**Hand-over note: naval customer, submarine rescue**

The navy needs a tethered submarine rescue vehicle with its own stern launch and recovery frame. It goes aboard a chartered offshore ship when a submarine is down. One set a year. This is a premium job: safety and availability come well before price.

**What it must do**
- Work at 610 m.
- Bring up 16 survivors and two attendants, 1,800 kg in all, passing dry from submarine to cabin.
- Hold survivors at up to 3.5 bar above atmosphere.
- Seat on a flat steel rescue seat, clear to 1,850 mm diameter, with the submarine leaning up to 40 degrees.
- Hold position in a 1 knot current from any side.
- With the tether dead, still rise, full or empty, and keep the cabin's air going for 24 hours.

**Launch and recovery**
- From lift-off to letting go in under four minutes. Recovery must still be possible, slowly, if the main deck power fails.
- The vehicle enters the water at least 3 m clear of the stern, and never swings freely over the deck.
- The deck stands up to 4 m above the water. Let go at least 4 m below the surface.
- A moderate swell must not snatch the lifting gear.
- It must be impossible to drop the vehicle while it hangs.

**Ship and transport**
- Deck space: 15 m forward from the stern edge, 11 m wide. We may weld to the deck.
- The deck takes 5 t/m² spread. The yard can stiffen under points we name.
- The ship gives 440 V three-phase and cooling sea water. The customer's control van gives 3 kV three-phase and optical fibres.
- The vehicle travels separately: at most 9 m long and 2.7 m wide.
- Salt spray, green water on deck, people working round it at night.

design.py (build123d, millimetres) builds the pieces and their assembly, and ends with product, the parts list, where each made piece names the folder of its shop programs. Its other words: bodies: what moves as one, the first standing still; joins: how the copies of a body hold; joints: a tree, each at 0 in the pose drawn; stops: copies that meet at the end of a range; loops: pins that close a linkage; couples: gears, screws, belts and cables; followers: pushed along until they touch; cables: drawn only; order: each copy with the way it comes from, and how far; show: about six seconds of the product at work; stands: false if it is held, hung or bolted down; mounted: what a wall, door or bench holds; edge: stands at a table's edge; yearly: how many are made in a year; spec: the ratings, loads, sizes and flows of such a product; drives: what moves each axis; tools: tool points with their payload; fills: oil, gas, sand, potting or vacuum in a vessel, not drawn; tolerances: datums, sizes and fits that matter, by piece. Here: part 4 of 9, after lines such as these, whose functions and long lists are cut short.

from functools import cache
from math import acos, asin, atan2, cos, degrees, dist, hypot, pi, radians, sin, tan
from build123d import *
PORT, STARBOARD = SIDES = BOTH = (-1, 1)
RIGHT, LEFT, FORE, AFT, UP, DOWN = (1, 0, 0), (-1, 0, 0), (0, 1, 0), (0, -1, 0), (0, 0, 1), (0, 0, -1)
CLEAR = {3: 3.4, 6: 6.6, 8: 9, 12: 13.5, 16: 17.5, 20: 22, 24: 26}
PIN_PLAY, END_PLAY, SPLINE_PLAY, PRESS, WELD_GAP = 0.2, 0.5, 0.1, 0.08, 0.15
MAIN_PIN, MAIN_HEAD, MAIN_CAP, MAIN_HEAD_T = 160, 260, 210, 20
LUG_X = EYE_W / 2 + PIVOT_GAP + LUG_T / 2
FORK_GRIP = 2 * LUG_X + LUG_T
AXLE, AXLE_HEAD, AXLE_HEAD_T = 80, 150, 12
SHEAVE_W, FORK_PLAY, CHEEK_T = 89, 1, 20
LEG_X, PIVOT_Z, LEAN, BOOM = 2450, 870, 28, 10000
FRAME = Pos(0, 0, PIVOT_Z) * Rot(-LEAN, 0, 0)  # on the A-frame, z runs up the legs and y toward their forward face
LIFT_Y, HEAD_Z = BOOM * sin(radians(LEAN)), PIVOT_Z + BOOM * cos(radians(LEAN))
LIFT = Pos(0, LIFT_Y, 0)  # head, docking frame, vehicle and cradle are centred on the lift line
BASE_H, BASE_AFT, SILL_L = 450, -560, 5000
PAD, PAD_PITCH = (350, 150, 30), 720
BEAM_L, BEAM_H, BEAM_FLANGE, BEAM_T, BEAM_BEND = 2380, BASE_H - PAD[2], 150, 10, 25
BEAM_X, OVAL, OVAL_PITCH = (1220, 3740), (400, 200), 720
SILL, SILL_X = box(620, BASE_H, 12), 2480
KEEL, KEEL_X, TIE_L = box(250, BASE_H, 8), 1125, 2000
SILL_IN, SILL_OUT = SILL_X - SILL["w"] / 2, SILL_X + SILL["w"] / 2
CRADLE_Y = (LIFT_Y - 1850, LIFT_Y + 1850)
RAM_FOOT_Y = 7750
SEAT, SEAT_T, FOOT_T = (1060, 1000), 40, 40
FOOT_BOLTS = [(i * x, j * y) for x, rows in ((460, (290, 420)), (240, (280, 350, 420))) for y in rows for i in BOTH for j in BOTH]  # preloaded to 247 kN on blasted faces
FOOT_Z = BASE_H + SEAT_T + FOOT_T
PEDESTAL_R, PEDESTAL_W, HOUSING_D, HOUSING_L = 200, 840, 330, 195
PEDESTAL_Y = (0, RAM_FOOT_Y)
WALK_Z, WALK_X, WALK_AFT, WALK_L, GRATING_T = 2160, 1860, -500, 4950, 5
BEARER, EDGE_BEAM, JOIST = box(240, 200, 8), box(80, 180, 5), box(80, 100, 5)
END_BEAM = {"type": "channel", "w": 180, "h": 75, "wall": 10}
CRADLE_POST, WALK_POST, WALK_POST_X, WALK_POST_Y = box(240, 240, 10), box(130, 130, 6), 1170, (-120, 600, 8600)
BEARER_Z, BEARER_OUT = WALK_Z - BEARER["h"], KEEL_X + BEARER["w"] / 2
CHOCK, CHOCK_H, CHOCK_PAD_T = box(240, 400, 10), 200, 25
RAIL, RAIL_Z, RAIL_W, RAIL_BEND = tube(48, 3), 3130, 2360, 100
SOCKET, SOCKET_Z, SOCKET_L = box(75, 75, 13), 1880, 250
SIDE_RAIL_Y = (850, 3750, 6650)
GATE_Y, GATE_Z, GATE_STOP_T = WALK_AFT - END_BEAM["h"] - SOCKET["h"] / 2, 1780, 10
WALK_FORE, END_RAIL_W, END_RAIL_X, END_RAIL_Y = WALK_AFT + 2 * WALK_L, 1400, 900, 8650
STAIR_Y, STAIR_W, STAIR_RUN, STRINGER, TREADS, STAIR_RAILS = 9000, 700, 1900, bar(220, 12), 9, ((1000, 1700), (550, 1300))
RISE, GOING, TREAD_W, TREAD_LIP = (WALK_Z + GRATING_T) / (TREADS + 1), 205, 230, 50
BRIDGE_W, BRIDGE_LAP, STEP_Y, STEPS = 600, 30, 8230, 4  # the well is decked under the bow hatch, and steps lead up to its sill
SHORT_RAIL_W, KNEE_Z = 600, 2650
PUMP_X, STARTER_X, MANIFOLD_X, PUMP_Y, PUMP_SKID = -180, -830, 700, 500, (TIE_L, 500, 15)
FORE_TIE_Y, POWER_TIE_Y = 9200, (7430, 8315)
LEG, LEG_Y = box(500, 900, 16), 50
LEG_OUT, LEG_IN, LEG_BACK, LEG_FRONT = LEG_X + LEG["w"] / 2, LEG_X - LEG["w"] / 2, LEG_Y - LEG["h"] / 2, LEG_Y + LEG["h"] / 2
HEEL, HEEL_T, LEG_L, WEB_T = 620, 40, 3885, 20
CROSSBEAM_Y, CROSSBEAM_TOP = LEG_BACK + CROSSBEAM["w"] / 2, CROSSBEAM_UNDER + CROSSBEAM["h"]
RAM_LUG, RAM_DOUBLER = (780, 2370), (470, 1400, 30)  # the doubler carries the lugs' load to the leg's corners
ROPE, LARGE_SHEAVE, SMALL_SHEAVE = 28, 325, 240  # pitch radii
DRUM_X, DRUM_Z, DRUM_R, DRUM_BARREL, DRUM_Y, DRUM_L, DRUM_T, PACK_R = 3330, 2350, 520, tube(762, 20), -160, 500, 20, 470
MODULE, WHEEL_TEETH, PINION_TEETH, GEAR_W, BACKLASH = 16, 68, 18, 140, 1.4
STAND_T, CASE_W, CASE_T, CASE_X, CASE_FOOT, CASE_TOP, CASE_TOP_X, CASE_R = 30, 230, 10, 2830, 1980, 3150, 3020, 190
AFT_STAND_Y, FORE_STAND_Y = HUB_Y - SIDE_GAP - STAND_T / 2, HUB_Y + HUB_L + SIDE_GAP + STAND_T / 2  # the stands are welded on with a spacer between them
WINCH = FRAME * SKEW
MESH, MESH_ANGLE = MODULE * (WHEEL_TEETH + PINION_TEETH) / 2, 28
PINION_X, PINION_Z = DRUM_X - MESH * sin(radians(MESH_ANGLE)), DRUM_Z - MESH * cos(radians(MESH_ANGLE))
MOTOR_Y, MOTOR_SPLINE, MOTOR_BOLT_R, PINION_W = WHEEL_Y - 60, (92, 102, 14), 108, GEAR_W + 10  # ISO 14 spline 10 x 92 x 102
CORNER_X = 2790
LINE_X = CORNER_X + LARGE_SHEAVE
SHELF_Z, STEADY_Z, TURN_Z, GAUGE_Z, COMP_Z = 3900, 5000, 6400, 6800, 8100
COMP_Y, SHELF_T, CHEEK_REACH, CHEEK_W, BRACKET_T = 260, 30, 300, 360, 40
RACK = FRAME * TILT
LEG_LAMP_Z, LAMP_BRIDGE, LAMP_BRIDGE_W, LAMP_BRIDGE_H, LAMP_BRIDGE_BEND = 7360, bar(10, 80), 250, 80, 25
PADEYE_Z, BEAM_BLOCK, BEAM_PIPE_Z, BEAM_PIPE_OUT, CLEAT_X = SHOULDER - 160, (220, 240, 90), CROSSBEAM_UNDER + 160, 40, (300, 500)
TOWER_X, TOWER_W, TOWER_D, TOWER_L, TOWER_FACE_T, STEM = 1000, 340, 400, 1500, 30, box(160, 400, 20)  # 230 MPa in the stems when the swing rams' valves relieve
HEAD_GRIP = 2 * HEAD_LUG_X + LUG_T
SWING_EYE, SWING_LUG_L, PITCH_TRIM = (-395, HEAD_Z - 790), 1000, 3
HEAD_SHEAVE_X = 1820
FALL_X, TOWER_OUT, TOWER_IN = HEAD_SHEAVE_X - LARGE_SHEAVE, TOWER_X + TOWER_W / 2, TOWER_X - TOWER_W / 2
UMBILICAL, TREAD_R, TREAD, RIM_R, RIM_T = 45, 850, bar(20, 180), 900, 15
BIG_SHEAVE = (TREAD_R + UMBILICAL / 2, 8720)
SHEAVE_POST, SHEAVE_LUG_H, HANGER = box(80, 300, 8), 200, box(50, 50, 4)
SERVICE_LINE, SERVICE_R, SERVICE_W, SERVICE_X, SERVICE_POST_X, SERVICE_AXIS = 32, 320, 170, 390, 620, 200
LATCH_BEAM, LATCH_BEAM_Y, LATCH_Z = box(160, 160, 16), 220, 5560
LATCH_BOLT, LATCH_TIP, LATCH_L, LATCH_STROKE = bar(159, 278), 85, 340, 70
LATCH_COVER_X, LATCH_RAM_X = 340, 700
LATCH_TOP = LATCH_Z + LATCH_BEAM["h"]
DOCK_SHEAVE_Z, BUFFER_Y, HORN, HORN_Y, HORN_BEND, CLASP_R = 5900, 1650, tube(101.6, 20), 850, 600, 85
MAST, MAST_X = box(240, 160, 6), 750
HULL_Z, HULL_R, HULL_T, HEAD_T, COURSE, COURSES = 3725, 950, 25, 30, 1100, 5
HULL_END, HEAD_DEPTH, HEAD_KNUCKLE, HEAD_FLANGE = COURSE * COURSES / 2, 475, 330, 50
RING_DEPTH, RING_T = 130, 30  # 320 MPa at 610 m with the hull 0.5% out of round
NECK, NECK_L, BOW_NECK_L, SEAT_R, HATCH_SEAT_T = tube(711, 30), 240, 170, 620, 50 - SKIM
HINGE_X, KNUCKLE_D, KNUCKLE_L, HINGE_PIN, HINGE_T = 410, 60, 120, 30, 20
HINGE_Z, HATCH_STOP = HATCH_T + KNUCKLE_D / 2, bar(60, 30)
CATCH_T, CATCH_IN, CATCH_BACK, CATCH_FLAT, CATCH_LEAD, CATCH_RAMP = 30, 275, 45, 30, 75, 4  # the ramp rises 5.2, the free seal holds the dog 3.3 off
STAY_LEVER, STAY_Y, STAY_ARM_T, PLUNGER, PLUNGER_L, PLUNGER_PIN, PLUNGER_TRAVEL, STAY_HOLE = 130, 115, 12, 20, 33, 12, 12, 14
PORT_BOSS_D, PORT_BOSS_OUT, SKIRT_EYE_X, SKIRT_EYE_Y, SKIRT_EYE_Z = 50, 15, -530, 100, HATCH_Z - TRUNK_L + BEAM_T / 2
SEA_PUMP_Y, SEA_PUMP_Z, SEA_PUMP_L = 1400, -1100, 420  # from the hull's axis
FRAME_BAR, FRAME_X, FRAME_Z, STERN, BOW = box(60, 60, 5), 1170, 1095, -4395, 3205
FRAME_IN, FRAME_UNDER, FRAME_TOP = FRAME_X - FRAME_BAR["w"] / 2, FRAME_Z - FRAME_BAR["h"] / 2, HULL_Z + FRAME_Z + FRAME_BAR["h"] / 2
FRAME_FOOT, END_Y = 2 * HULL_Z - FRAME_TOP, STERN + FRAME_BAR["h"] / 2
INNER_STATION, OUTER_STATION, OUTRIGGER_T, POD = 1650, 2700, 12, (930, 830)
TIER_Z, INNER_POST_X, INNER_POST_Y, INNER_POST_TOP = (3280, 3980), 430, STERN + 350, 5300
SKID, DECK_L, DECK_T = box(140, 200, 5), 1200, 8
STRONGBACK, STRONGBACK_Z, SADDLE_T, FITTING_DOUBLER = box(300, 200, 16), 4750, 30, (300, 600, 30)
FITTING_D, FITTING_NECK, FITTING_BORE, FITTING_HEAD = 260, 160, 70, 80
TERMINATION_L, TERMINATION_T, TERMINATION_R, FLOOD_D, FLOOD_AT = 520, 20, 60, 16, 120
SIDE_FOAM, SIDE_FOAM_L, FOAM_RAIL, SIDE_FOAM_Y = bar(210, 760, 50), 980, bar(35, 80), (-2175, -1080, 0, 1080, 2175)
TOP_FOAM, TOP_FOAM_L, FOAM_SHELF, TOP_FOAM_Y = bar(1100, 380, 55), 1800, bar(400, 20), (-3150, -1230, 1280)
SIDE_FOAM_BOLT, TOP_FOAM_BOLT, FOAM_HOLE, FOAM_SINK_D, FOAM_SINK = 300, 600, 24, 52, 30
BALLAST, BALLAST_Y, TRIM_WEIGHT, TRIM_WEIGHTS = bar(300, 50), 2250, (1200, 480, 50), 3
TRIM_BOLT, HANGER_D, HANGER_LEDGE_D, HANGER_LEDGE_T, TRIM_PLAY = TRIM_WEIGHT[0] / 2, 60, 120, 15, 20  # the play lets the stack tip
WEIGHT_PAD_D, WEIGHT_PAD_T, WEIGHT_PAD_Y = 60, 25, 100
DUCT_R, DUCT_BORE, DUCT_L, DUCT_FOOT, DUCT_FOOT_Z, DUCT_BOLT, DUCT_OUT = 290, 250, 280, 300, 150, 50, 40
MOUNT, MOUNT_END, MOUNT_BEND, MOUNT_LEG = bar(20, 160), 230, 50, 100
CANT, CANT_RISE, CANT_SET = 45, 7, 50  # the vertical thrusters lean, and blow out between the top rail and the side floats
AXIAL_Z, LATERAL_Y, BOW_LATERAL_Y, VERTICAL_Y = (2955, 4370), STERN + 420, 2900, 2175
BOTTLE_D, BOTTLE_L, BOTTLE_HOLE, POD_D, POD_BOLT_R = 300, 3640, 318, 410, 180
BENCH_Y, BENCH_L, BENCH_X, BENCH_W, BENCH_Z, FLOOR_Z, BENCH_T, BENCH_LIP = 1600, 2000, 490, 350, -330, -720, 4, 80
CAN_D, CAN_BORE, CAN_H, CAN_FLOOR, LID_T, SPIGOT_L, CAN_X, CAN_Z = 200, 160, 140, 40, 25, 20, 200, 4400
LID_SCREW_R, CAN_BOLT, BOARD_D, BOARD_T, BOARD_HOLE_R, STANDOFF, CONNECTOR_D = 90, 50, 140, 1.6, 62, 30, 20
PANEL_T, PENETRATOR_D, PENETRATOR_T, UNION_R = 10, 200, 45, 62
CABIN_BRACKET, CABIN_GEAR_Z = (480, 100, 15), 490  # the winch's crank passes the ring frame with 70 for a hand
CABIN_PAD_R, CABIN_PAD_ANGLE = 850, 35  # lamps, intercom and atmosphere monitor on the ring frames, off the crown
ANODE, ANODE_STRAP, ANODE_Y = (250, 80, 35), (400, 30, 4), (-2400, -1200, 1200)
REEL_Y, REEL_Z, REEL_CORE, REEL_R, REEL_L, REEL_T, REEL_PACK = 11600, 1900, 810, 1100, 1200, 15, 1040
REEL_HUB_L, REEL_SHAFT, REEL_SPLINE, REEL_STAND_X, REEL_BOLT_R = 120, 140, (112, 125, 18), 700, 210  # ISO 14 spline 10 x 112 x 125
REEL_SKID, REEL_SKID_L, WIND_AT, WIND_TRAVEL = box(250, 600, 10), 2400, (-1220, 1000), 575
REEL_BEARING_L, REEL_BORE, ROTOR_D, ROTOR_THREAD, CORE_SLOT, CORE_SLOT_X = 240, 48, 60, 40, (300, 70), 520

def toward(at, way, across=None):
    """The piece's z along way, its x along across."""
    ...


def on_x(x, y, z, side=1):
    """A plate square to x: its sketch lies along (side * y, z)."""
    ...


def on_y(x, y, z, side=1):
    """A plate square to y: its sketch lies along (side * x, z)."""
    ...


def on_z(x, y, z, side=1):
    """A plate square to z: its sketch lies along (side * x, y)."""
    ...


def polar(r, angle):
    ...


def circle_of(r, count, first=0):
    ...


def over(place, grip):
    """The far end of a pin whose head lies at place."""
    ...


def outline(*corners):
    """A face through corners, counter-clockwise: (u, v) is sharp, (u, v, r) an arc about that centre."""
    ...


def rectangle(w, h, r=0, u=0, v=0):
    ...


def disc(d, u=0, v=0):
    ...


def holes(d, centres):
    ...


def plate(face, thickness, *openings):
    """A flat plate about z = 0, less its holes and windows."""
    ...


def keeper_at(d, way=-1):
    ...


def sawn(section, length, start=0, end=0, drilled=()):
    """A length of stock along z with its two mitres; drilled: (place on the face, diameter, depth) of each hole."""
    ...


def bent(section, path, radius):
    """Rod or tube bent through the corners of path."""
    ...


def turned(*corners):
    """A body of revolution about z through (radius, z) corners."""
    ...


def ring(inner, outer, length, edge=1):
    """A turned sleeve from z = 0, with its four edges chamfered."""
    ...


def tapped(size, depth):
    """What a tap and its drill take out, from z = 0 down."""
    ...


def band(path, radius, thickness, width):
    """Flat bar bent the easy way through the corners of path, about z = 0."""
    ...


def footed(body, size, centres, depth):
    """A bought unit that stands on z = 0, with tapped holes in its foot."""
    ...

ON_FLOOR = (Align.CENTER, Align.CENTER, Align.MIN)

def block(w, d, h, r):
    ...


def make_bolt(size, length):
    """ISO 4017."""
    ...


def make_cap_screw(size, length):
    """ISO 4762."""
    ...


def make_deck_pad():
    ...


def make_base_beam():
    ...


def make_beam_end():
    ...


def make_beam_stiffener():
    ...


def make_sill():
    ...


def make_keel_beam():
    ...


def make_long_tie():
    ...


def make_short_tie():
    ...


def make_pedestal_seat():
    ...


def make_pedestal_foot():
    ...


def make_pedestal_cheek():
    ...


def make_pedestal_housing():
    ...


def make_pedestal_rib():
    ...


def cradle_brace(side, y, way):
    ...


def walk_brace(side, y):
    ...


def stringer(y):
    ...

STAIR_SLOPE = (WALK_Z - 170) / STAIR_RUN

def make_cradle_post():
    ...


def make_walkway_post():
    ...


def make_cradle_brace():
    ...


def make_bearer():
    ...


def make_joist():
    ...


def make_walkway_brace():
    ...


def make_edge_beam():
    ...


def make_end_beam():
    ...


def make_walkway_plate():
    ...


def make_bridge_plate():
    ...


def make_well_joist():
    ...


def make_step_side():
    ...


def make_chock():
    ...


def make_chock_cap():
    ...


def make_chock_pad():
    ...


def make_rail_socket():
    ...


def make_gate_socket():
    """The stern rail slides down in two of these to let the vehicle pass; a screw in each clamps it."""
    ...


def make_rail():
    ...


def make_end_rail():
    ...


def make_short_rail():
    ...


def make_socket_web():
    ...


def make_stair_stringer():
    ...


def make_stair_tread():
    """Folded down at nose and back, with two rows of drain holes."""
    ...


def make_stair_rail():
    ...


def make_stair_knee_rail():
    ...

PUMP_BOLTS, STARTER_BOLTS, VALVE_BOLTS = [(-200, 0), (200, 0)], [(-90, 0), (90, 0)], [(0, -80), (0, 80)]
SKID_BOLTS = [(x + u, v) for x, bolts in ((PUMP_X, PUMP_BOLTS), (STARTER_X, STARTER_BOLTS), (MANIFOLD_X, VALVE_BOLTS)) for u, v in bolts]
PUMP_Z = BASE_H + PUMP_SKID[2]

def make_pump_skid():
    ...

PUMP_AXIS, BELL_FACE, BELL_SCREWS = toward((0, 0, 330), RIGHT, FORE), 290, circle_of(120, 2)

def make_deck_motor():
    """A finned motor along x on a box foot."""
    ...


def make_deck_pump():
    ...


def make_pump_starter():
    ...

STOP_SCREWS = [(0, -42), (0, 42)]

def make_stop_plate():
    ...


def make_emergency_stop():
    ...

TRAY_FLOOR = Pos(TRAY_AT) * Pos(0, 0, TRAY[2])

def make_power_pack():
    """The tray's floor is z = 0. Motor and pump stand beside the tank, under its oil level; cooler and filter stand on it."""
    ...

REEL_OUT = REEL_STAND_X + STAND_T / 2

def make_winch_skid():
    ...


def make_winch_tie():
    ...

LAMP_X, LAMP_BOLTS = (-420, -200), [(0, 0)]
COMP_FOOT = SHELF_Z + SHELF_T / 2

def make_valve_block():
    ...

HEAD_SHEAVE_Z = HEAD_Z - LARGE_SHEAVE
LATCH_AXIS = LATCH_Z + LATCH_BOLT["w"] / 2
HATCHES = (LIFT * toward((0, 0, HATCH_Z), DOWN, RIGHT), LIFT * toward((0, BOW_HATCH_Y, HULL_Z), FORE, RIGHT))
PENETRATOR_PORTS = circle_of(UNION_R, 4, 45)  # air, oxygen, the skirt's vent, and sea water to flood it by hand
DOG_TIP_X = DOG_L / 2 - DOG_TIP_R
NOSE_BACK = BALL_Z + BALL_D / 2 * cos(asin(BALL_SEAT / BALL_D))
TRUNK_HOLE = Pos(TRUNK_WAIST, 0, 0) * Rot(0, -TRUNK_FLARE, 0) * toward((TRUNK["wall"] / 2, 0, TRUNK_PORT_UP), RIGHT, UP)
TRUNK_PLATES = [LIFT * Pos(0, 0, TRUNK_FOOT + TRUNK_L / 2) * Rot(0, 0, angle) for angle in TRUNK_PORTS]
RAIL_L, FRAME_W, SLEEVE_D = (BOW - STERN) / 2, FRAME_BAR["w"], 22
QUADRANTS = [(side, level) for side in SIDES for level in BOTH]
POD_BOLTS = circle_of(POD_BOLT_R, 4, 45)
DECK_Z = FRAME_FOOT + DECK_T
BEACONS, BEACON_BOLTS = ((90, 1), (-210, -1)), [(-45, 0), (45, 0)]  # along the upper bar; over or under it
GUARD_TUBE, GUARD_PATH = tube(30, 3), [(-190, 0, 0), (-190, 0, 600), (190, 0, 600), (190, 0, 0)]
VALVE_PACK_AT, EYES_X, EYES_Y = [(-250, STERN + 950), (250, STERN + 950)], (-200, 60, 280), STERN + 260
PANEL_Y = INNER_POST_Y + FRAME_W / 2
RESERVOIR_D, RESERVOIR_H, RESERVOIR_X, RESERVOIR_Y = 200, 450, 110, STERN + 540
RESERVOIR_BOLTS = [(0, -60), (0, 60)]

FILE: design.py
def flooded(section, length, sleeves=()):
    """A tube that is welded shut at both ends, drilled through near each so that the sea fills it and drains again."""
    bores = [(FLOOD_AT, FLOOD_D), (length - FLOOD_AT, FLOOD_D), *[(z, SLEEVE_D) for z in sleeves]]
    return sawn(section, length, drilled=[(toward((0, section["h"] / 2, z), FORE), d, section["h"]) for z, d in bores])


@cache
def make_frame_sleeve():
    """Welded through the tube, so that a bolt clamps solid steel."""
    return ring(CLEAR[12], SLEEVE_D - WELD_GAP, FRAME_W, 0.5)


def quadrant(side, level, y):
    return LIFT * toward((0, y, HULL_Z), (0, -side * level, 0), (side, 0, 0))


def pod(side, level, y):
    """On the aft face of an outrigger."""
    return LIFT * toward((side * POD[0], y - OUTRIGGER_T / 2, HULL_Z + level * POD[1]), AFT, RIGHT)


PUMP_PODS, TRANSFORMER_PODS, BATTERY_PODS = ([pod(side, level, y) for side in SIDES] for level, y in ((-1, -OUTER_STATION), (1, -OUTER_STATION), (-1, OUTER_STATION)))


@cache
def make_outrigger():
    return plate(outline((300, 400), (FRAME_IN, 400), (FRAME_IN, FRAME_UNDER), (300, FRAME_UNDER)), OUTRIGGER_T, disc(2 * HULL_R), disc(BOTTLE_HOLE, *POD), *holes(CLEAR[16], [(POD[0] + u, POD[1] + v) for u, v in POD_BOLTS]))


@cache
def make_frame_post():
    return flooded(FRAME_BAR, 2 * FRAME_UNDER)


@cache
def make_bottom_rail():
    return sawn(FRAME_BAR, RAIL_L)


@cache
def make_cross_bar():
    return flooded(FRAME_BAR, 2 * FRAME_IN)


@cache
def make_beacon_bar():
    return flooded(FRAME_BAR, 2 * FRAME_IN, [FRAME_IN + x + u for x, _ in BEACONS for u, _ in BEACON_BOLTS])


@cache
def make_side_bar():
    return flooded(FRAME_BAR, -OUTER_STATION - STERN - 1.5 * FRAME_W)


@cache
def make_inner_post():
    return flooded(FRAME_BAR, INNER_POST_TOP - DECK_Z)


@cache
def make_inner_bar():
    return flooded(FRAME_BAR, 2 * INNER_POST_X - FRAME_W)


@cache
def make_guard_loop():
    return bent(GUARD_TUBE, GUARD_PATH, 110)


@cache
def make_skid():
    return sawn(SKID, RAIL_L)


SKID_IN, TRIM_BOLTS = FRAME_X + FRAME_W / 2 - SKID["w"], [(-TRIM_BOLT, 0), (TRIM_BOLT, 0)]


@cache
def make_bumper():
    return flooded(SKID, 2 * SKID_IN)


@cache
def make_ballast_bar():
    return sawn(BALLAST, 2 * SKID_IN, drilled=[(toward((0, BALLAST["h"] / 2, SKID_IN + u), FORE), CLEAR[24], BALLAST["h"]) for u, _ in TRIM_BOLTS])


HANGER_L = TRIM_PLAY + TRIM_WEIGHTS * TRIM_WEIGHT[2] + HANGER_LEDGE_T
TRIM_GRIP, HANGER_BORE, RELEASE_D, RELEASE_H = BALLAST["h"] + HANGER_L, 25, 60, 55


@cache
def make_release_bolt():
    """Heated from the cabin, the collar under its head breaks the notched shank, and its hanger falls."""
    return turned((0, -TRIM_GRIP - 30), (12, -TRIM_GRIP - 30), (12, 0), (RELEASE_D / 2, 0), (RELEASE_D / 2, RELEASE_H), (18, RELEASE_H), (18, RELEASE_H + 15), (0, RELEASE_H + 15))


@cache
def make_frame_eye():
    return plate(outline((-FRAME_W / 2, 0), (FRAME_W / 2, 0), (0, 40, 28)), OUTRIGGER_T, disc(26, 0, 40))


@cache
def make_trim_weight():
    """Its notched ends only lie on the two hangers: when either goes, the stack tips and slides off the other."""
    return plate(rectangle(*TRIM_WEIGHT[:2], 30), TRIM_WEIGHT[2], *holes(HANGER_D + 4, TRIM_BOLTS))


@cache
def make_weight_hanger():
    bore, r, ledge = HANGER_BORE / 2, HANGER_D / 2, HANGER_LEDGE_D / 2
    return turned((bore, 0), (ledge - 1, 0), (ledge, 1), (ledge, HANGER_LEDGE_T - 2), (ledge - 2, HANGER_LEDGE_T), (r, HANGER_LEDGE_T), (r, HANGER_L - 1), (r - 1, HANGER_L), (bore, HANGER_L))


@cache
def make_weight_pad():
    """Squeezed by a fifth, two hold the stack down on its hangers with 7 kN, and push it off when one goes."""
    return plate(disc(WEIGHT_PAD_D), WEIGHT_PAD_T)


@cache
def make_machinery_deck():
    centre = STERN + FRAME_W + DECK_L / 2
    packs = [(x + u, y + v - centre) for x, y in VALVE_PACK_AT for u, v in VALVE_BOLTS]
    reservoirs = [(s * RESERVOIR_X + u, RESERVOIR_Y + v - centre) for s in SIDES for u, v in RESERVOIR_BOLTS]
    return plate(rectangle(2 * FRAME_IN, DECK_L), DECK_T, *holes(CLEAR[16], packs + reservoirs), *holes(120, [(s * 750, v) for s in SIDES for v in (-300, 0, 300)]))


@cache
def make_electronics_panel():
    return plate(rectangle(2 * INNER_POST_X + FRAME_W, 420, 20), PANEL_T, *holes(CLEAR[12], [(s * CAN_X + way * CAN_BOLT, 0) for s in SIDES for way in BOTH]))


@cache
def make_saddle():
    top = STRONGBACK_Z - HULL_Z
    return plate(outline((-420, 800), (420, 800), (420, 890), (170, top), (-170, top), (-420, 890)), SADDLE_T, disc(2 * HULL_R))


@cache
def make_strongback():
    return sawn(STRONGBACK, COURSE + 200, drilled=[(toward((0, STRONGBACK["h"] / 2, COURSE / 2 + 100), FORE), 50, STRONGBACK["wall"] + 1)])


FITTING_Z = STRONGBACK_Z + STRONGBACK["h"] + FITTING_DOUBLER[2]


@cache
def make_fitting_doubler():
    return plate(rectangle(*FITTING_DOUBLER[:2], 40), FITTING_DOUBLER[2], disc(FITTING_BORE))


FITTING_TOP, TERMINATION_SCREWS = LATCH_Z + LATCH_BOLT["w"] + FITTING_HEAD, circle_of(TERMINATION_R, 4, 45)


def lift_fitting_blank():
    shoulder, r, neck, bore = FITTING_TOP - FITTING_HEAD - FITTING_Z, FITTING_D / 2, FITTING_NECK / 2, FITTING_BORE / 2
    return turned((bore, 0), (neck, 0), (neck, shoulder), (r, shoulder), (r, shoulder + 30), (neck, shoulder + FITTING_HEAD), (bore, shoulder + FITTING_HEAD))


@cache
def make_lift_fitting():
    """The latches close under its head; the umbilical ends in its bore."""
    with BuildPart() as part:
        add(lift_fitting_blank())
        with Locations(*[(u, v, FITTING_TOP - FITTING_Z) for u, v in TERMINATION_SCREWS]):
            add(tapped(12, 26), mode=Mode.SUBTRACT)
    return part.part


@cache
def make_umbilical_termination():
    """From below: the socket in which the armour is potted, its flange, the cutter and the bend stiffener."""
    bore, spigot, flange = UMBILICAL / 2 + 0.5, (FITTING_BORE - PIN_PLAY) / 2, FITTING_NECK / 2 - 2
    with BuildPart() as part:
        add(turned((bore, -100), (spigot - 1, -100), (spigot, -99), (spigot, 0), (flange, 0), (flange, TERMINATION_T), (46, TERMINATION_T), (46, 160), (bore + 4, TERMINATION_L), (bore, TERMINATION_L)))
        with Locations(*TERMINATION_SCREWS):
            Hole(CLEAR[12] / 2)
    return part.part


@cache
def make_fitting_collar():
    bore, r = (FITTING_NECK + WELD_GAP) / 2, FITTING_D / 2 - 15
    return turned((bore, 0), (r, 0), (r, 40), (bore + 12, 110), (bore, 110))


def foam_block(section, length, places, thickness):
    return sawn(section, length, drilled=[(place, d, depth) for place in places for d, depth in ((FOAM_HOLE, thickness), (FOAM_SINK_D, FOAM_SINK))])


@cache
def make_side_float():
    return foam_block(SIDE_FOAM, SIDE_FOAM_L, [toward((SIDE_FOAM["w"] / 2, 0, SIDE_FOAM_L / 2 + way * SIDE_FOAM_BOLT), RIGHT) for way in BOTH], SIDE_FOAM["w"])


@cache
def make_top_float():
    return foam_block(TOP_FOAM, TOP_FOAM_L, [toward((0, TOP_FOAM["h"] / 2, TOP_FOAM_L / 2 + way * TOP_FOAM_BOLT), FORE) for way in BOTH], TOP_FOAM["h"])


@cache
def make_float_rail():
    taps = [(toward((FOAM_RAIL["w"] / 2, 0, OUTER_STATION + y + way * SIDE_FOAM_BOLT), RIGHT), 16, FOAM_RAIL["w"]) for y in SIDE_FOAM_Y for way in BOTH]
    return sawn(FOAM_RAIL, 2 * OUTER_STATION, drilled=taps)


@cache
def make_float_shelf():
    return plate(rectangle(2 * FRAME_IN, FOAM_SHELF["w"]), FOAM_SHELF["h"], *holes(16, [(way * TOP_FOAM_BOLT, 0) for way in BOTH]), *holes(240, [(x, 0) for x in (-900, -300, 0, 300, 900)]))


# ======== Thrusters and bought equipment


DUCT_STAND, DUCT_BOLTS = DUCT_FOOT + MOUNT["w"], [(u * DUCT_BOLT, DUCT_FOOT_Z + v * DUCT_BOLT) for u in BOTH for v in BOTH]
DUCT_X, DUCT_SEAT = FRAME_IN - DUCT_STAND, on_x(DUCT_FOOT, 0, 0)
CANT_MOUNTS = [LIFT * on_y(side * (FRAME_X + FRAME_W / 2), way * VERTICAL_Y, FRAME_TOP + CANT_RISE, side) for side, way in QUADRANTS]
CANTED = toward((0, 0, 0), (*polar(1, 90 + CANT), 0), (*polar(1, CANT), 0)) * Pos(-DUCT_FOOT, 0, CANT_SET)
CANT_KNEE = Vector(MOUNT["w"] / 2, MOUNT["w"] / 2 * tan(radians(CANT / 2)))
CANT_PATH = [(CANT_KNEE.X, -MOUNT_LEG), tuple(CANT_KNEE)[:2], tuple((CANTED * Pos(DUCT_FOOT + MOUNT["w"] / 2, 0, MOUNT_END)).position)[:2]]
THRUSTERS = {
    **{f"axial {k + 1}": LIFT * toward((side * DUCT_X, END_Y - DUCT_OUT, z), FORE, (side, 0, 0)) for k, (side, z) in enumerate((s, z) for s in SIDES for z in AXIAL_Z)},
    **{f"lateral {k + 1}": LIFT * toward((side * (FRAME_X + DUCT_OUT), y, z + DUCT_STAND), (-side, 0, 0), DOWN) for k, (side, y, z) in enumerate((s, y, z) for s in SIDES for y, z in ((LATERAL_Y, TIER_Z[0] + FRAME_W / 2), (BOW_LATERAL_Y, FRAME_TOP)))},
    **{f"vertical {k + 1}": place * CANTED for k, place in enumerate(CANT_MOUNTS)},
}
THRUSTER_L, BLADE_Z, BLADE_PITCH, BLADES = 600, 105, 450, 4


@cache
def make_thruster():
    """A Kort nozzle with its foot, three struts and the piston motor; the water leaves toward -z."""
    with BuildPart() as part:
        add(turned((DUCT_BORE + 8, 0), (DUCT_BORE + 20, 0), (DUCT_R, DUCT_L - 50), (DUCT_R - 2, DUCT_L - 10), (DUCT_R - 14, DUCT_L), (DUCT_BORE + 10, DUCT_L - 25), (DUCT_BORE, DUCT_L - 90), (DUCT_BORE, 60)))
        add(turned((20.2, 175), (50, 175), (80, 215), (80, 420), (90, 425), (90, 540), (55, THRUSTER_L), (0, THRUSTER_L), (0, 330), (20.2, 330)))
        with Locations((0, 0, 225)):
            with PolarLocations(168, 3, 60):
                Box(196, 14, 50)
        with Locations((DUCT_FOOT, 0, DUCT_FOOT_Z)):
            Box(36, 140, 140, align=(Align.MAX, Align.CENTER, Align.CENTER))
        with Locations(*[DUCT_SEAT * Pos(u, v) for u, v in DUCT_BOLTS]):
            Hole(6, 26)
    return part.part


@cache
def make_thruster_mount():
    start, half = DUCT_OUT - FRAME_W / 2, MOUNT["h"] / 2
    return plate(outline((-half, start), (half, start), (half, MOUNT_END), (-half, MOUNT_END)), MOUNT["w"], *holes(CLEAR[12], DUCT_BOLTS))


@cache
def make_canted_mount():
    with BuildPart() as part:
        add(band(CANT_PATH, MOUNT_BEND, MOUNT["w"], MOUNT["h"]))
        with Locations(*[CANTED * DUCT_SEAT * Pos(u, v) for u, v in DUCT_BOLTS]):
            Hole(CLEAR[12] / 2)
    return part.part


@cache
def make_propeller():
    with BuildPart() as blade:
        for r, chord, thick in ((30, 100, 16), (140, 150, 10), (DUCT_BORE, 230, 5)):
            with BuildSketch(Plane.YZ.offset(r)):
                with Locations((0, BLADE_Z)):
                    Rectangle(chord, thick, rotation=degrees(atan2(BLADE_PITCH, 2 * pi * max(r, 60))))
        loft(ruled=True)
        Cylinder(DUCT_BORE - 4, 2 * DUCT_L, mode=Mode.INTERSECT)
    with BuildPart() as part:
        add(turned((0, 10), (25, 18), (50, 55), (50, 174.7), (20, 174.7), (20, 329.7), (0, 329.7)))
        with PolarLocations(0, BLADES, 45):
            add(blade.part)
    return part.part


def pod_body(length, *tail):
    return footed(turned((0, 0), (POD_D / 2, 0), (POD_D / 2, 45), (165, 50), (165, length - 60), (180, length - 55), (180, length), *[(r, length + z) for r, z in tail], (0, length + (tail[-1][1] if tail else 0))), 16, POD_BOLTS, 32)


@cache
def make_pump_unit():
    return pod_body(720, (110, 0), (110, 220))


@cache
def make_oil_reservoir():
    """A spring on a rolling diaphragm keeps the oil a little over the sea's pressure, and makes up what depth and cold take"""
    r, waist = RESERVOIR_D / 2, RESERVOIR_D / 2 - 8
    return footed(turned((0, 0), (r, 0), (r, 100), (waist, 100), (waist, RESERVOIR_H - 25), (r, RESERVOIR_H - 25), (r, RESERVOIR_H), (0, RESERVOIR_H)), 16, RESERVOIR_BOLTS, 40)


@cache
def make_pressure_pod():
    return pod_body(780)


@cache
def make_gas_bottle():
    half = [(0, BOTTLE_L / 2), (30, BOTTLE_L / 2), (30, BOTTLE_L / 2 - 40), (110, BOTTLE_L / 2 - 65), (BOTTLE_D / 2, BOTTLE_L / 2 - 115)]
    return turned(*half, *[(r, -z) for r, z in reversed(half)])


@cache
def make_bottle_clamp():
    """A slit liner between an ISO 11120 gas tube and its outrigger; a band draws its collar tight."""
    with BuildPart() as part:
        add(turned((BOTTLE_D / 2, -OUTRIGGER_T), (BOTTLE_HOLE / 2 - 1.5, -OUTRIGGER_T), (BOTTLE_HOLE / 2 - 0.5, 1 - OUTRIGGER_T), (BOTTLE_HOLE / 2 - 0.5, 0),
                   (BOTTLE_HOLE / 2 + 10, 0), (BOTTLE_HOLE / 2 + 10, 40), (BOTTLE_D / 2, 40)))
        with Locations((BOTTLE_D / 2, 0, 0)):
            Box(60, 4, 100, mode=Mode.SUBTRACT)
    return part.part


@cache
def make_beacon():
    return footed(block(170, 110, 310, 12), 12, BEACON_BOLTS, 26)


@cache
def make_anode():
    """Zinc, cast round a steel strap. Six guard hull and frame, and one on their panel the aluminium cans."""
    with BuildPart() as part:
        Box(*ANODE_STRAP, align=ON_FLOOR)
        add(block(*ANODE, 30))
    return part.part


# ======== Electronics bottles


CANS = [LIFT * toward((side * CAN_X, PANEL_Y, CAN_Z), AFT, RIGHT) for side in SIDES]
LID_SCREWS, BOARD_HOLES = circle_of(LID_SCREW_R, 6), circle_of(BOARD_HOLE_R, 3, 90)
LID_RING = (152, 5)
BOARD_SEAT = Pos(0, 0, CAN_H - SPIGOT_L) * Rot(0, 180, 0)  # the lid's inner face


@cache
def make_electronics_can():
    r, bore = CAN_D / 2, CAN_BORE / 2
    with BuildPart() as part:
        add(turned((0, 0), (r - 1, 0), (r, 1), (r, CAN_H - 1), (r - 1, CAN_H), (bore + 1.5, CAN_H), (bore, CAN_H - 4), (bore, CAN_FLOOR), (0, CAN_FLOOR)))
        with Locations(*[(u, v, CAN_H) for u, v in LID_SCREWS]):
            add(tapped(8, 18), mode=Mode.SUBTRACT)
        with Locations(*[toward((way * CAN_BOLT, 0, 0), DOWN) for way in BOTH]):
            add(tapped(12, 23), mode=Mode.SUBTRACT)
    return part.part


@cache
def make_electronics_lid():
    r, spigot, groove, bore = CAN_D / 2, CAN_BORE / 2 - 0.05, LID_RING[0] / 2, CONNECTOR_D / 2
    with BuildPart() as part:
        add(turned((bore, -SPIGOT_L), (spigot - 1, -SPIGOT_L), (spigot, 1 - SPIGOT_L), (spigot, -14.3), (groove, -14.3), (groove, -7.7), (spigot, -7.7), (spigot, 0), (r, 0), (r, LID_T - 1), (r - 1, LID_T), (bore, LID_T)))
        with Locations(*LID_SCREWS):
            Hole(CLEAR[8] / 2, 2 * LID_T)
        with Locations(*[toward((u, v, -SPIGOT_L), DOWN) for u, v in BOARD_HOLES]):
            add(tapped(3, 8), mode=Mode.SUBTRACT)
    return part.part


@cache
def make_standoff():
    with BuildPart() as part:
        with BuildSketch():
            RegularPolygon(2.75, 6, major_radius=False)
        extrude(amount=STANDOFF)
        Cylinder(1.5, 6, align=(Align.CENTER, Align.CENTER, Align.MAX))
        with Locations((0, 0, STANDOFF)):
            Hole(1.5, 8)
    return part.part


@cache
def make_valve_driver_board():
    with BuildPart() as part:
        with BuildSketch():
            Circle(BOARD_D / 2)
            with Locations(*BOARD_HOLES):
                Circle(1.6, mode=Mode.SUBTRACT)
        extrude(amount=BOARD_T)
    return part.part


# ======== Where the joints lie


def pin_at(place, grip):
    """The head of a pin that lies along z of place, centred on it."""
    return place * Pos(0, 0, grip / 2)


def cap_on(pin, grip, cap_t):
    """The places of a pin's cap and of the cap's screw."""
    return over(pin, grip), over(pin, grip) * Pos(0, 0, cap_t)

def keeper_on(place, d, grip):
    """The place of the keeper bolt of a pin that is centred on place."""
    return pin_at(place, grip) * Pos(*keeper_at(d), MAIN_HEAD_T if d == MAIN_PIN else AXLE_HEAD_T)


def bushes(place, length):
    return [place * Rot(turn, 0, 0) * Pos(0, 0, length / 2) for turn in (0, 180)]


def halves(place):
    return [place, place * Rot(0, 0, 180)]


def both_sides(place, distance):
    return [place * Pos(0, 0, way * distance) for way in BOTH]


def spread(place, centres, z=0, down=False):
    """Screws in a pattern on place, their heads at z."""
    return [place * Pos(u, v, z) * Rot(180 * down, 0, 0) for u, v in centres]


def leg(side, z=0):
    return FRAME * Pos(side * LEG_X, LEG_Y, z)


def winch(side, y):
    return WINCH * on_y(side * DRUM_X, y, DRUM_Z, side)


def shelf(side, z, place=FRAME):
    return place * on_z(side * LEG_OUT, 0, z, side)


def drum(side):
    """On the drum's axis with z forward; x points to the pinion."""
    return WINCH * toward((side * DRUM_X, 0, DRUM_Z), FORE, (side * (PINION_X - DRUM_X), 0, PINION_Z - DRUM_Z))


def motor(side):
    return WINCH * toward((side * PINION_X, MOTOR_Y, PINION_Z), FORE, RIGHT)


def pinion(side):
    """The same axis, turned so that a gap between its teeth faces the wheel."""
    return drum(side) * Pos(MESH, 0, MOTOR_Y) * Rot(0, 0, 180 / PINION_TEETH)


def latch(side):
    """On the latch ram's axis, with z outward and x up."""
    return LIFT * toward((side * LATCH_RAM_X, 0, LATCH_AXIS), (side, 0, 0), UP)


def reel_end(side):
    return toward((side * REEL_OUT, REEL_Y, REEL_Z), (side, 0, 0), FORE)


LUFF_JOINTS = [on_x(side * LEG_X, 0, PIVOT_Z, side) for side in SIDES]
RAM_FEET = [on_x(side * LEG_X, RAM_FOOT_Y, PIVOT_Z, side) for side in SIDES]
RAM_EYES = [FRAME * on_x(side * LEG_X, *RAM_LUG) for side in SIDES]
RAM_EYE_PINS = [FRAME * on_x(side * LEG_X, *RAM_LUG, -side) for side in SIDES]
HEAD_JOINTS = [LIFT * on_x(side * TOWER_X, 0, HEAD_Z, -side) for side in SIDES]
HEAD_PINS = [FRAME * on_x(side * TOWER_X, 0, BOOM, -side) * Rot(0, 0, 180) for side in SIDES]
SWING_EYES = [LIFT * on_x(side * TOWER_X, *SWING_EYE) * Rot(0, 0, 90) for side in SIDES]
CORNER_SHEAVES = [FRAME * on_y(side * CORNER_X, 0, BOOM - LARGE_SHEAVE) * Rot(0, 0, -90 * side) for side in SIDES]
HEAD_SHEAVES = [LIFT * on_y(side * HEAD_SHEAVE_X, 0, HEAD_SHEAVE_Z) for side in SIDES]
TURN_SHEAVES = [FRAME * on_x(side * LINE_X, 0, TURN_Z, side) for side in SIDES]
COMP_SHEAVES = [RACK * on_x(side * LINE_X, COMP_Y, COMP_Z, side) for side in SIDES]
DOCK_SHEAVES = [LIFT * on_x(side * FALL_X, 0, DOCK_SHEAVE_Z, side) for side in SIDES]
COMPENSATORS = [RACK * Pos(side * LINE_X, COMP_Y, COMP_FOOT) for side in SIDES]
UMBILICAL_SHEAVE = LIFT * on_x(0, *BIG_SHEAVE)
REEL = on_x(0, REEL_Y, REEL_Z)
LEVEL_WIND = Pos(0, REEL_Y + WIND_AT[0], REEL_Z + WIND_AT[1] + WEB_T)
PEDESTALS = [Pos(side * LEG_X, y - 60 * (y == 0), 0) for y in PEDESTAL_Y for side in SIDES]
HINGES = [hatch * toward((HINGE_X, 0, HINGE_Z), FORE, RIGHT) for hatch in HATCHES]
GATE = Pos(0, GATE_Y, GATE_Z)
SIDE_RAILS = [on_x(side * (WALK_X + SOCKET["w"] / 2), y, SOCKET_Z) * Rot(-90, 0, 0) for side in SIDES for y in SIDE_RAIL_Y]
END_RAILS = [on_x(WALK_X + SOCKET["w"] / 2, END_RAIL_Y, SOCKET_Z) * Rot(-90, 0, 0), *[Pos(side * END_RAIL_X, WALK_FORE + WALK_AFT - GATE_Y, WALK_Z - SOCKET_L) for side in SIDES]]
IN_SOCKET = Pos(0, SOCKET["w"] / 2 - SOCKET["wall"] - RAIL["d"] / 2, 0)
SHORT_RAILS = [Pos(EDGE_BEAM["w"] / 2 - WALK_X, STEP_Y, WALK_Z + GRATING_T) * Rot(0, 0, 90), *[Pos(side * (KEEL_X - SHORT_RAIL_W / 2), STEP_Y, WALK_Z + GRATING_T) for side in SIDES]]
BRIDGE_Y = [WALK_AFT - BRIDGE_LAP + BRIDGE_W / 2, *[WALK_FORE + BRIDGE_LAP - (k + 0.5) * BRIDGE_W for k in range(3)]]
STAIR_SIDES = [STAIR_Y + way * (STAIR_W + STRINGER["h"]) / 2 for way in BOTH]
STAIR_RAIL_PLACES = [Pos(-WALK_X - STAIR_RUN / 2, y + way * (STRINGER["h"] + RAIL["d"]) / 2, STAIR_SLOPE * STAIR_RUN / 2) for y, way in zip(STAIR_SIDES, BOTH)]
BEAM_LAMPS = [FRAME * on_y(x, CROSSBEAM_Y, CROSSBEAM_TOP + BEAM_T + 260) for x in LAMP_X]
VEHICLE_EYES = [LIFT * on_y(x, EYES_Y, DECK_Z + 260) for x in EYES_X]
MASTS = [LIFT * toward((side * MAST_X, -LATCH_BEAM_Y, LATCH_TOP), UP, (-side, 0, 0)) for side in SIDES]
BEACON_PLACES = [LIFT * on_z(x, END_Y, TIER_Z[1] + way * FRAME_W / 2, way) for x, way in BEACONS]
PENETRATOR = LIFT * toward((0, -HULL_END - HEAD_FLANGE - HEAD_DEPTH + 35, HULL_Z), AFT, RIGHT)
TRUNK_BOSSES = [place * TRUNK_HOLE * Pos(0, 0, PORT_BOSS_OUT) for place in TRUNK_PLATES]
UNIONS = [*spread(PENETRATOR, PENETRATOR_PORTS, PENETRATOR_T), *TRUNK_BOSSES[:2]]
HULL_VALVES = [PENETRATOR * toward((u, v, 0), DOWN, (u, v, 0)) for u, v in PENETRATOR_PORTS]
SKIRT_EYES = [LIFT * on_z(SKIRT_EYE_X, way * SKIRT_EYE_Y, SKIRT_EYE_Z, -1) for way in BOTH]
HATCH_WINCH, GAS_PANEL = CABIN_GEAR = [LIFT * toward((0, k * COURSE + RING_T / 2 + CABIN_BRACKET[2], HULL_Z + CABIN_GEAR_Z), FORE, UP) for k in (-0.5, -1.5)]
DECK_STOP = toward((WALK_POST_X, WALK_POST_Y[0] - WALK_POST["h"] / 2 - BEAM_T, 1000), AFT, RIGHT)
WALKWAY_STOP = on_x(-STAIR_W / 2 - 2 * BEAM_T, STEP_Y, WALK_Z + 780, PORT)
CABIN_STOP = GAS_PANEL * toward((0, 0, -CABIN_BRACKET[2] - BEAM_T), DOWN, FORE)
STOP_BUTTONS = (DECK_STOP, WALKWAY_STOP, CABIN_STOP)
RING_FRAME_Y = [k * COURSE for k in (-0.5, 0.5, -1.5, 1.5)]
*CABIN_LAMPS, INTERCOM, MONITOR = CABIN_PADS = [
    LIFT * on_y(0, y, HULL_Z, way) * Rot(0, 0, CABIN_PAD_ANGLE) * Pos(0, CABIN_PAD_R, RING_T / 2 + BEAM_T) for y, way in (*[(y, 1) for y in RING_FRAME_Y], *[(y, -1) for y in RING_FRAME_Y[:2]])
]
ANODES = [*[LIFT * on_x(side * SKID_IN, y, FRAME_FOOT - SKID["h"] / 2, -side) for side in SIDES for y in ANODE_Y], LIFT * on_y(0, PANEL_Y + PANEL_T, CAN_Z - 150, -1)]
CATCHES = [halves(hatch * Pos(0, 0, -HATCH_SEAT_T - CATCH_T / 2)) for hatch in HATCHES]
DETENTS, HATCH_SWITCHES = ([pair[k] * on_z(DOG_TIP_X, 0, NOSE_BACK - CATCH_T / 2, -1) for pair in CATCHES] for k in range(2))
STAY_PLUNGER = HATCHES[1] * on_y(HINGE_X + STAY_LEVER, -STAY_Y - STAY_ARM_T / 2 - FORK_PLAY - PLUNGER_L, HINGE_Z)
BENCHES = [LIFT * toward((side * BENCH_X, way * BENCH_Y, HULL_Z + BENCH_Z), DOWN, FORE) for side, way in QUADRANTS]
SEA_PUMP = LIFT * on_y(0, SEA_PUMP_Y, HULL_Z + SEA_PUMP_Z)
TRIM = LIFT * Pos(0, BALLAST_Y, FRAME_FOOT)
SIDE_FLOAT_BOLTS = [LIFT * toward((side * (HULL_R + FOAM_RAIL["w"] + SIDE_FOAM["w"] - FOAM_SINK), y + way * SIDE_FOAM_BOLT, HULL_Z), (side, 0, 0)) for side in SIDES for y in SIDE_FOAM_Y for way in BOTH]
TOP_FLOAT_BOLTS = [LIFT * Pos(way * TOP_FOAM_BOLT, y, FRAME_TOP + TOP_FOAM["h"] - FOAM_SINK) for y in TOP_FOAM_Y for way in BOTH]
THRUSTER_SEATS = [place * DUCT_SEAT for place in THRUSTERS.values()]
SONAR_BOLTS = [p for place in BEACON_PLACES for p in spread(place, BEACON_BOLTS, -FRAME_W, True)]
DRUM_AXLES = [WINCH * on_y(side * DRUM_X, FORE_STAND_Y + STAND_T / 2, DRUM_Z, -1) for side in SIDES]
DRUM_BRAKES = [WINCH * toward((side * DRUM_X, AFT_STAND_Y + STAND_T / 2, DRUM_Z), FORE, (-side, 0, 0)) for side in SIDES]
SLIP_RING = reel_end(STARBOARD) * Pos(0, 0, REEL_BEARING_L)
SERVICE_REEL = LIFT * Pos(SERVICE_POST_X, BIG_SHEAVE[0], BIG_SHEAVE[1] - SHEAVE_LUG_H + WEB_T)
BEAM_MANIFOLD = FRAME * on_y(0, LEG_BACK, BEAM_PIPE_Z)
LEG_LAMP = FRAME * on_y(-LEG_X, LEG_BACK - LAMP_BRIDGE_H, LEG_LAMP_Z)
MAIN_PINS = [(LUFF_JOINTS, FORK_GRIP + 2 * HOUSING_L), ([*RAM_FEET, *RAM_EYE_PINS, UMBILICAL_SHEAVE], FORK_GRIP), (HEAD_PINS, HEAD_GRIP)]
FLOORS = [LIFT * Pos(0, way * BENCH_Y, HULL_Z + FLOOR_Z + GRATING_T / 2) for way in BOTH]


if __name__ == "__main__":
    assembly = Compound(children=[
        *[toward((side * SILL_X, BASE_AFT + k * SILL_L, BASE_H / 2), FORE, RIGHT) * make_sill() for side in SIDES for k in range(2)],  # Sill
        *[toward((side * KEEL_X, BASE_AFT + k * SILL_L, BASE_H / 2), FORE, RIGHT) * make_keel_beam() for side in SIDES for k in range(2)],  # Keel beam
        *[toward((x - TIE_L / 2, y, BASE_H / 2), RIGHT, FORE) * make_long_tie() for x, y in [(0, y) for y in (*CRADLE_Y, FORE_TIE_Y)] + [(side * (SILL_OUT + TIE_L / 2), 1650) for side in SIDES]],  # Long tie
        *[toward((-TIE_L / 2, y, BASE_H / 2), RIGHT, FORE) * make_long_tie() for y in POWER_TIE_Y],  # Long tie
        *[toward((side * SILL_IN, y, BASE_H / 2), (-side, 0, 0), FORE) * make_short_tie() for side in SIDES for y in (CRADLE_Y[0], RAM_FOOT_Y)],  # Short tie
        *[on_y(side * x, BASE_AFT, BASE_H - BEAM_H / 2) * make_base_beam() for side in SIDES for x in BEAM_X],  # Base beam
        *[on_x(side * (SILL_OUT + TIE_L), BASE_AFT + BEAM_L / 2, BASE_H - BEAM_H / 2, side) * make_base_beam() for side in SIDES],  # Base beam
        *[on_x(side * x + way * (BEAM_L + BEAM_T) / 2, BASE_AFT - BEAM_FLANGE / 2, BASE_H - BEAM_H / 2) * make_beam_end() for side in SIDES for x in BEAM_X for way in BOTH],  # Beam end
        *[on_x(side * x + way * OVAL_PITCH / 2, BASE_AFT, BASE_H - BEAM_H / 2, PORT) * make_beam_stiffener() for side in SIDES for x in BEAM_X for way in BOTH],  # Beam stiffener
        *[on_y(side * (SILL_OUT + TIE_L), BASE_AFT + (BEAM_L + way * OVAL_PITCH) / 2, BASE_H - BEAM_H / 2, side) * make_beam_stiffener() for side, way in QUADRANTS],  # Beam stiffener
        *[Pos((k + 0.5) * PAD_PITCH, BASE_AFT - PAD[1] / 2, PAD[2] / 2) * make_deck_pad() for k in range(-7, 7)],  # Deck pad
        *[place * Pos(0, 0, BASE_H + SEAT_T / 2) * make_pedestal_seat() for place in PEDESTALS],  # Pedestal seat
        *[Pos(side * KEEL_X, y, BASE_H) * make_cradle_post() for side in SIDES for y in CRADLE_Y],  # Cradle post
        *[Pos(side * WALK_POST_X, y, BASE_H) * make_walkway_post() for side in SIDES for y in WALK_POST_Y],  # Walkway post
        *[cradle_brace(side, y, way)[0] * make_cradle_brace() for side in SIDES for y, way in ((CRADLE_Y[0], -1), (CRADLE_Y[0], 1), (CRADLE_Y[1], 1))],  # Cradle brace
        *[toward((side * KEEL_X, WALK_AFT + k * WALK_L, WALK_Z - BEARER["h"] / 2), FORE, RIGHT) * make_bearer() for side in SIDES for k in range(2)],  # Bearer
        *[toward((side * BEARER_OUT, y, WALK_Z - JOIST["h"] / 2), (side, 0, 0), FORE) * make_joist() for side in SIDES for y in (*WALK_POST_Y, *CRADLE_Y)],  # Joist
        *[walk_brace(side, y)[0] * make_walkway_brace() for side in SIDES for y in WALK_POST_Y],  # Walkway brace
        *[toward((side * (WALK_X - EDGE_BEAM["w"] / 2), WALK_AFT + k * WALK_L, WALK_Z - EDGE_BEAM["h"] / 2), FORE, RIGHT) * make_edge_beam() for side in SIDES for k in range(2)],  # Edge beam
        *[toward((way * WALK_X, y, WALK_Z - END_BEAM["w"] / 2), (-way, 0, 0), UP) * make_end_beam() for way, y in ((-1, WALK_AFT), (1, WALK_FORE))],  # End beam
        *[Pos(side * (WALK_X + BEARER_OUT - 30) / 2, WALK_AFT + (k + 0.5) * WALK_L / 2, WALK_Z + GRATING_T / 2) * make_walkway_plate() for side in SIDES for k in range(4)],  # Walkway plate
        *[Pos(0, y, WALK_Z + GRATING_T / 2) * Rot(0, 0, 90) * make_bridge_plate() for y in BRIDGE_Y],  # Bridge plate
        *[toward((BEARER["w"] / 2 - KEEL_X, y + BRIDGE_W / 2, WALK_Z - JOIST["h"] / 2), RIGHT, FORE) * make_well_joist() for y in BRIDGE_Y[2:]],  # Well joist
        *[on_x(side * (STAIR_W + BEAM_T) / 2, STEP_Y, WALK_Z + GRATING_T) * make_step_side() for side in SIDES],  # Step side
        *[Pos(side * (KEEL_X - 30), y, WALK_Z) * make_chock() for side in SIDES for y in CRADLE_Y],  # Chock
        *[Pos(side * (KEEL_X - 30), y, (WALK_Z + CHOCK_H + FRAME_FOOT - SKID["h"] - CHOCK_PAD_T) / 2) * make_chock_cap() for side in SIDES for y in CRADLE_Y],  # Chock cap
        *[place * Pos(way * RAIL_W / 2, 0, 0) * make_rail_socket() for place in SIDE_RAILS for way in BOTH],  # Rail socket
        *[place * Pos(way * END_RAIL_W / 2, 0, 0) * make_rail_socket() for place in END_RAILS for way in BOTH],  # Rail socket
        *[on_x(way * RAIL_W / 2, WALK_AFT - (END_BEAM["h"] + END_BEAM["wall"]) / 2, WALK_Z - END_BEAM["w"] / 2) * make_socket_web() for way in BOTH],  # Socket web
        *[GATE * Pos(way * RAIL_W / 2, 0, 0) * make_gate_socket() for way in BOTH],  # Gate socket
        *[place * IN_SOCKET * make_rail() for place in SIDE_RAILS],  # Side rail
        *[place * IN_SOCKET * make_end_rail() for place in END_RAILS],  # End rail
        *[place * make_short_rail() for place in SHORT_RAILS],  # Short rail
        *[stringer(y)[0] * make_stair_stringer() for y in STAIR_SIDES],  # Stair stringer
        *[toward((TREAD_W / 2 - WALK_X - (TREADS - k) * GOING, STAIR_Y, (k + 1) * RISE), DOWN, FORE) * make_stair_tread() for k in range(TREADS)],  # Stair tread
        *[toward((0, STEP_Y + k * GOING, WALK_Z + GRATING_T + (STEPS - k) * RISE), DOWN, RIGHT) * make_stair_tread() for k in range(STEPS)],  # Stair tread
        *[place * make_stair_rail() for place in STAIR_RAIL_PLACES],  # Stair rail
        *[place * make_stair_knee_rail() for place in STAIR_RAIL_PLACES],  # Stair knee rail
        *[place * Pos(0, 0, -BEAM_T / 2) * make_stop_plate() for place in STOP_BUTTONS],  # Stop plate
        Pos(0, PUMP_Y, PUMP_Z - PUMP_SKID[2] / 2) * make_pump_skid(),  # Pump skid
        Pos(PUMP_X, PUMP_Y, PUMP_Z) * make_deck_motor(),  # Deck motor
        Pos(PUMP_X, PUMP_Y, PUMP_Z) * PUMP_AXIS * Pos(0, 0, BELL_FACE) * make_deck_pump(),  # Deck pump
        *[p * make_bolt(16, 45) for p in spread(Pos(PUMP_X, PUMP_Y, PUMP_Z) * PUMP_AXIS, BELL_SCREWS, BELL_FACE - 20, True)],  # Pump bolt
        Pos(STARTER_X, PUMP_Y, PUMP_Z) * make_pump_starter(),  # Pump starter
        Pos(MANIFOLD_X, PUMP_Y, PUMP_Z) * make_valve_block(),  # Deck manifold
        *[p * make_bolt(16, 45) for p in spread(Pos(0, PUMP_Y, 0), SKID_BOLTS, BASE_H, True)],  # Pump bolt
        TRAY_FLOOR * make_power_pack(),  # Power pack
        *[Pos(side * (KEEL_X - 30), y, FRAME_FOOT - SKID["h"] - CHOCK_PAD_T / 2) * make_chock_pad() for side in SIDES for y in CRADLE_Y],  # Chock pad
        *[place * make_emergency_stop() for place in STOP_BUTTONS],  # Emergency stop
        *[p * make_cap_screw(6, 12) for place in STOP_BUTTONS for p in spread(place, STOP_SCREWS, 4)],  # Stop screw
        *[place * Pos(0, 0, FOOT_Z - FOOT_T / 2) * make_pedestal_foot() for place in PEDESTALS],  # Pedestal foot
        *[p * make_pedestal_cheek() for joint in (*LUFF_JOINTS, *RAM_FEET) for p in both_sides(joint, LUG_X)],  # Pedestal cheek
        *[p * make_pedestal_housing() for joint in LUFF_JOINTS for p in bushes(joint, FORK_GRIP)],  # Pedestal housing
        *[on_y(side * LEG_X + way * FORK_GRIP / 2, face * (HOUSING_D + WEB_T) / 2, FOOT_Z, way) * make_pedestal_rib() for side in SIDES for way in BOTH for face in BOTH],  # Pedestal rib
        *[p * make_bolt(24, 70) for place in PEDESTALS for p in spread(place, FOOT_BOLTS, FOOT_Z)],  # Pedestal bolt
        *[toward((side * REEL_STAND_X, REEL_Y - REEL_SKID_L / 2, REEL_SKID["h"] / 2), FORE, RIGHT) * make_winch_skid() for side in SIDES],  # Winch skid
        *[toward((REEL_SKID["w"] / 2 - REEL_STAND_X, REEL_Y + way * 1000, REEL_SKID["h"] / 2), RIGHT, FORE) * make_winch_tie() for way in BOTH],  # Winch tie
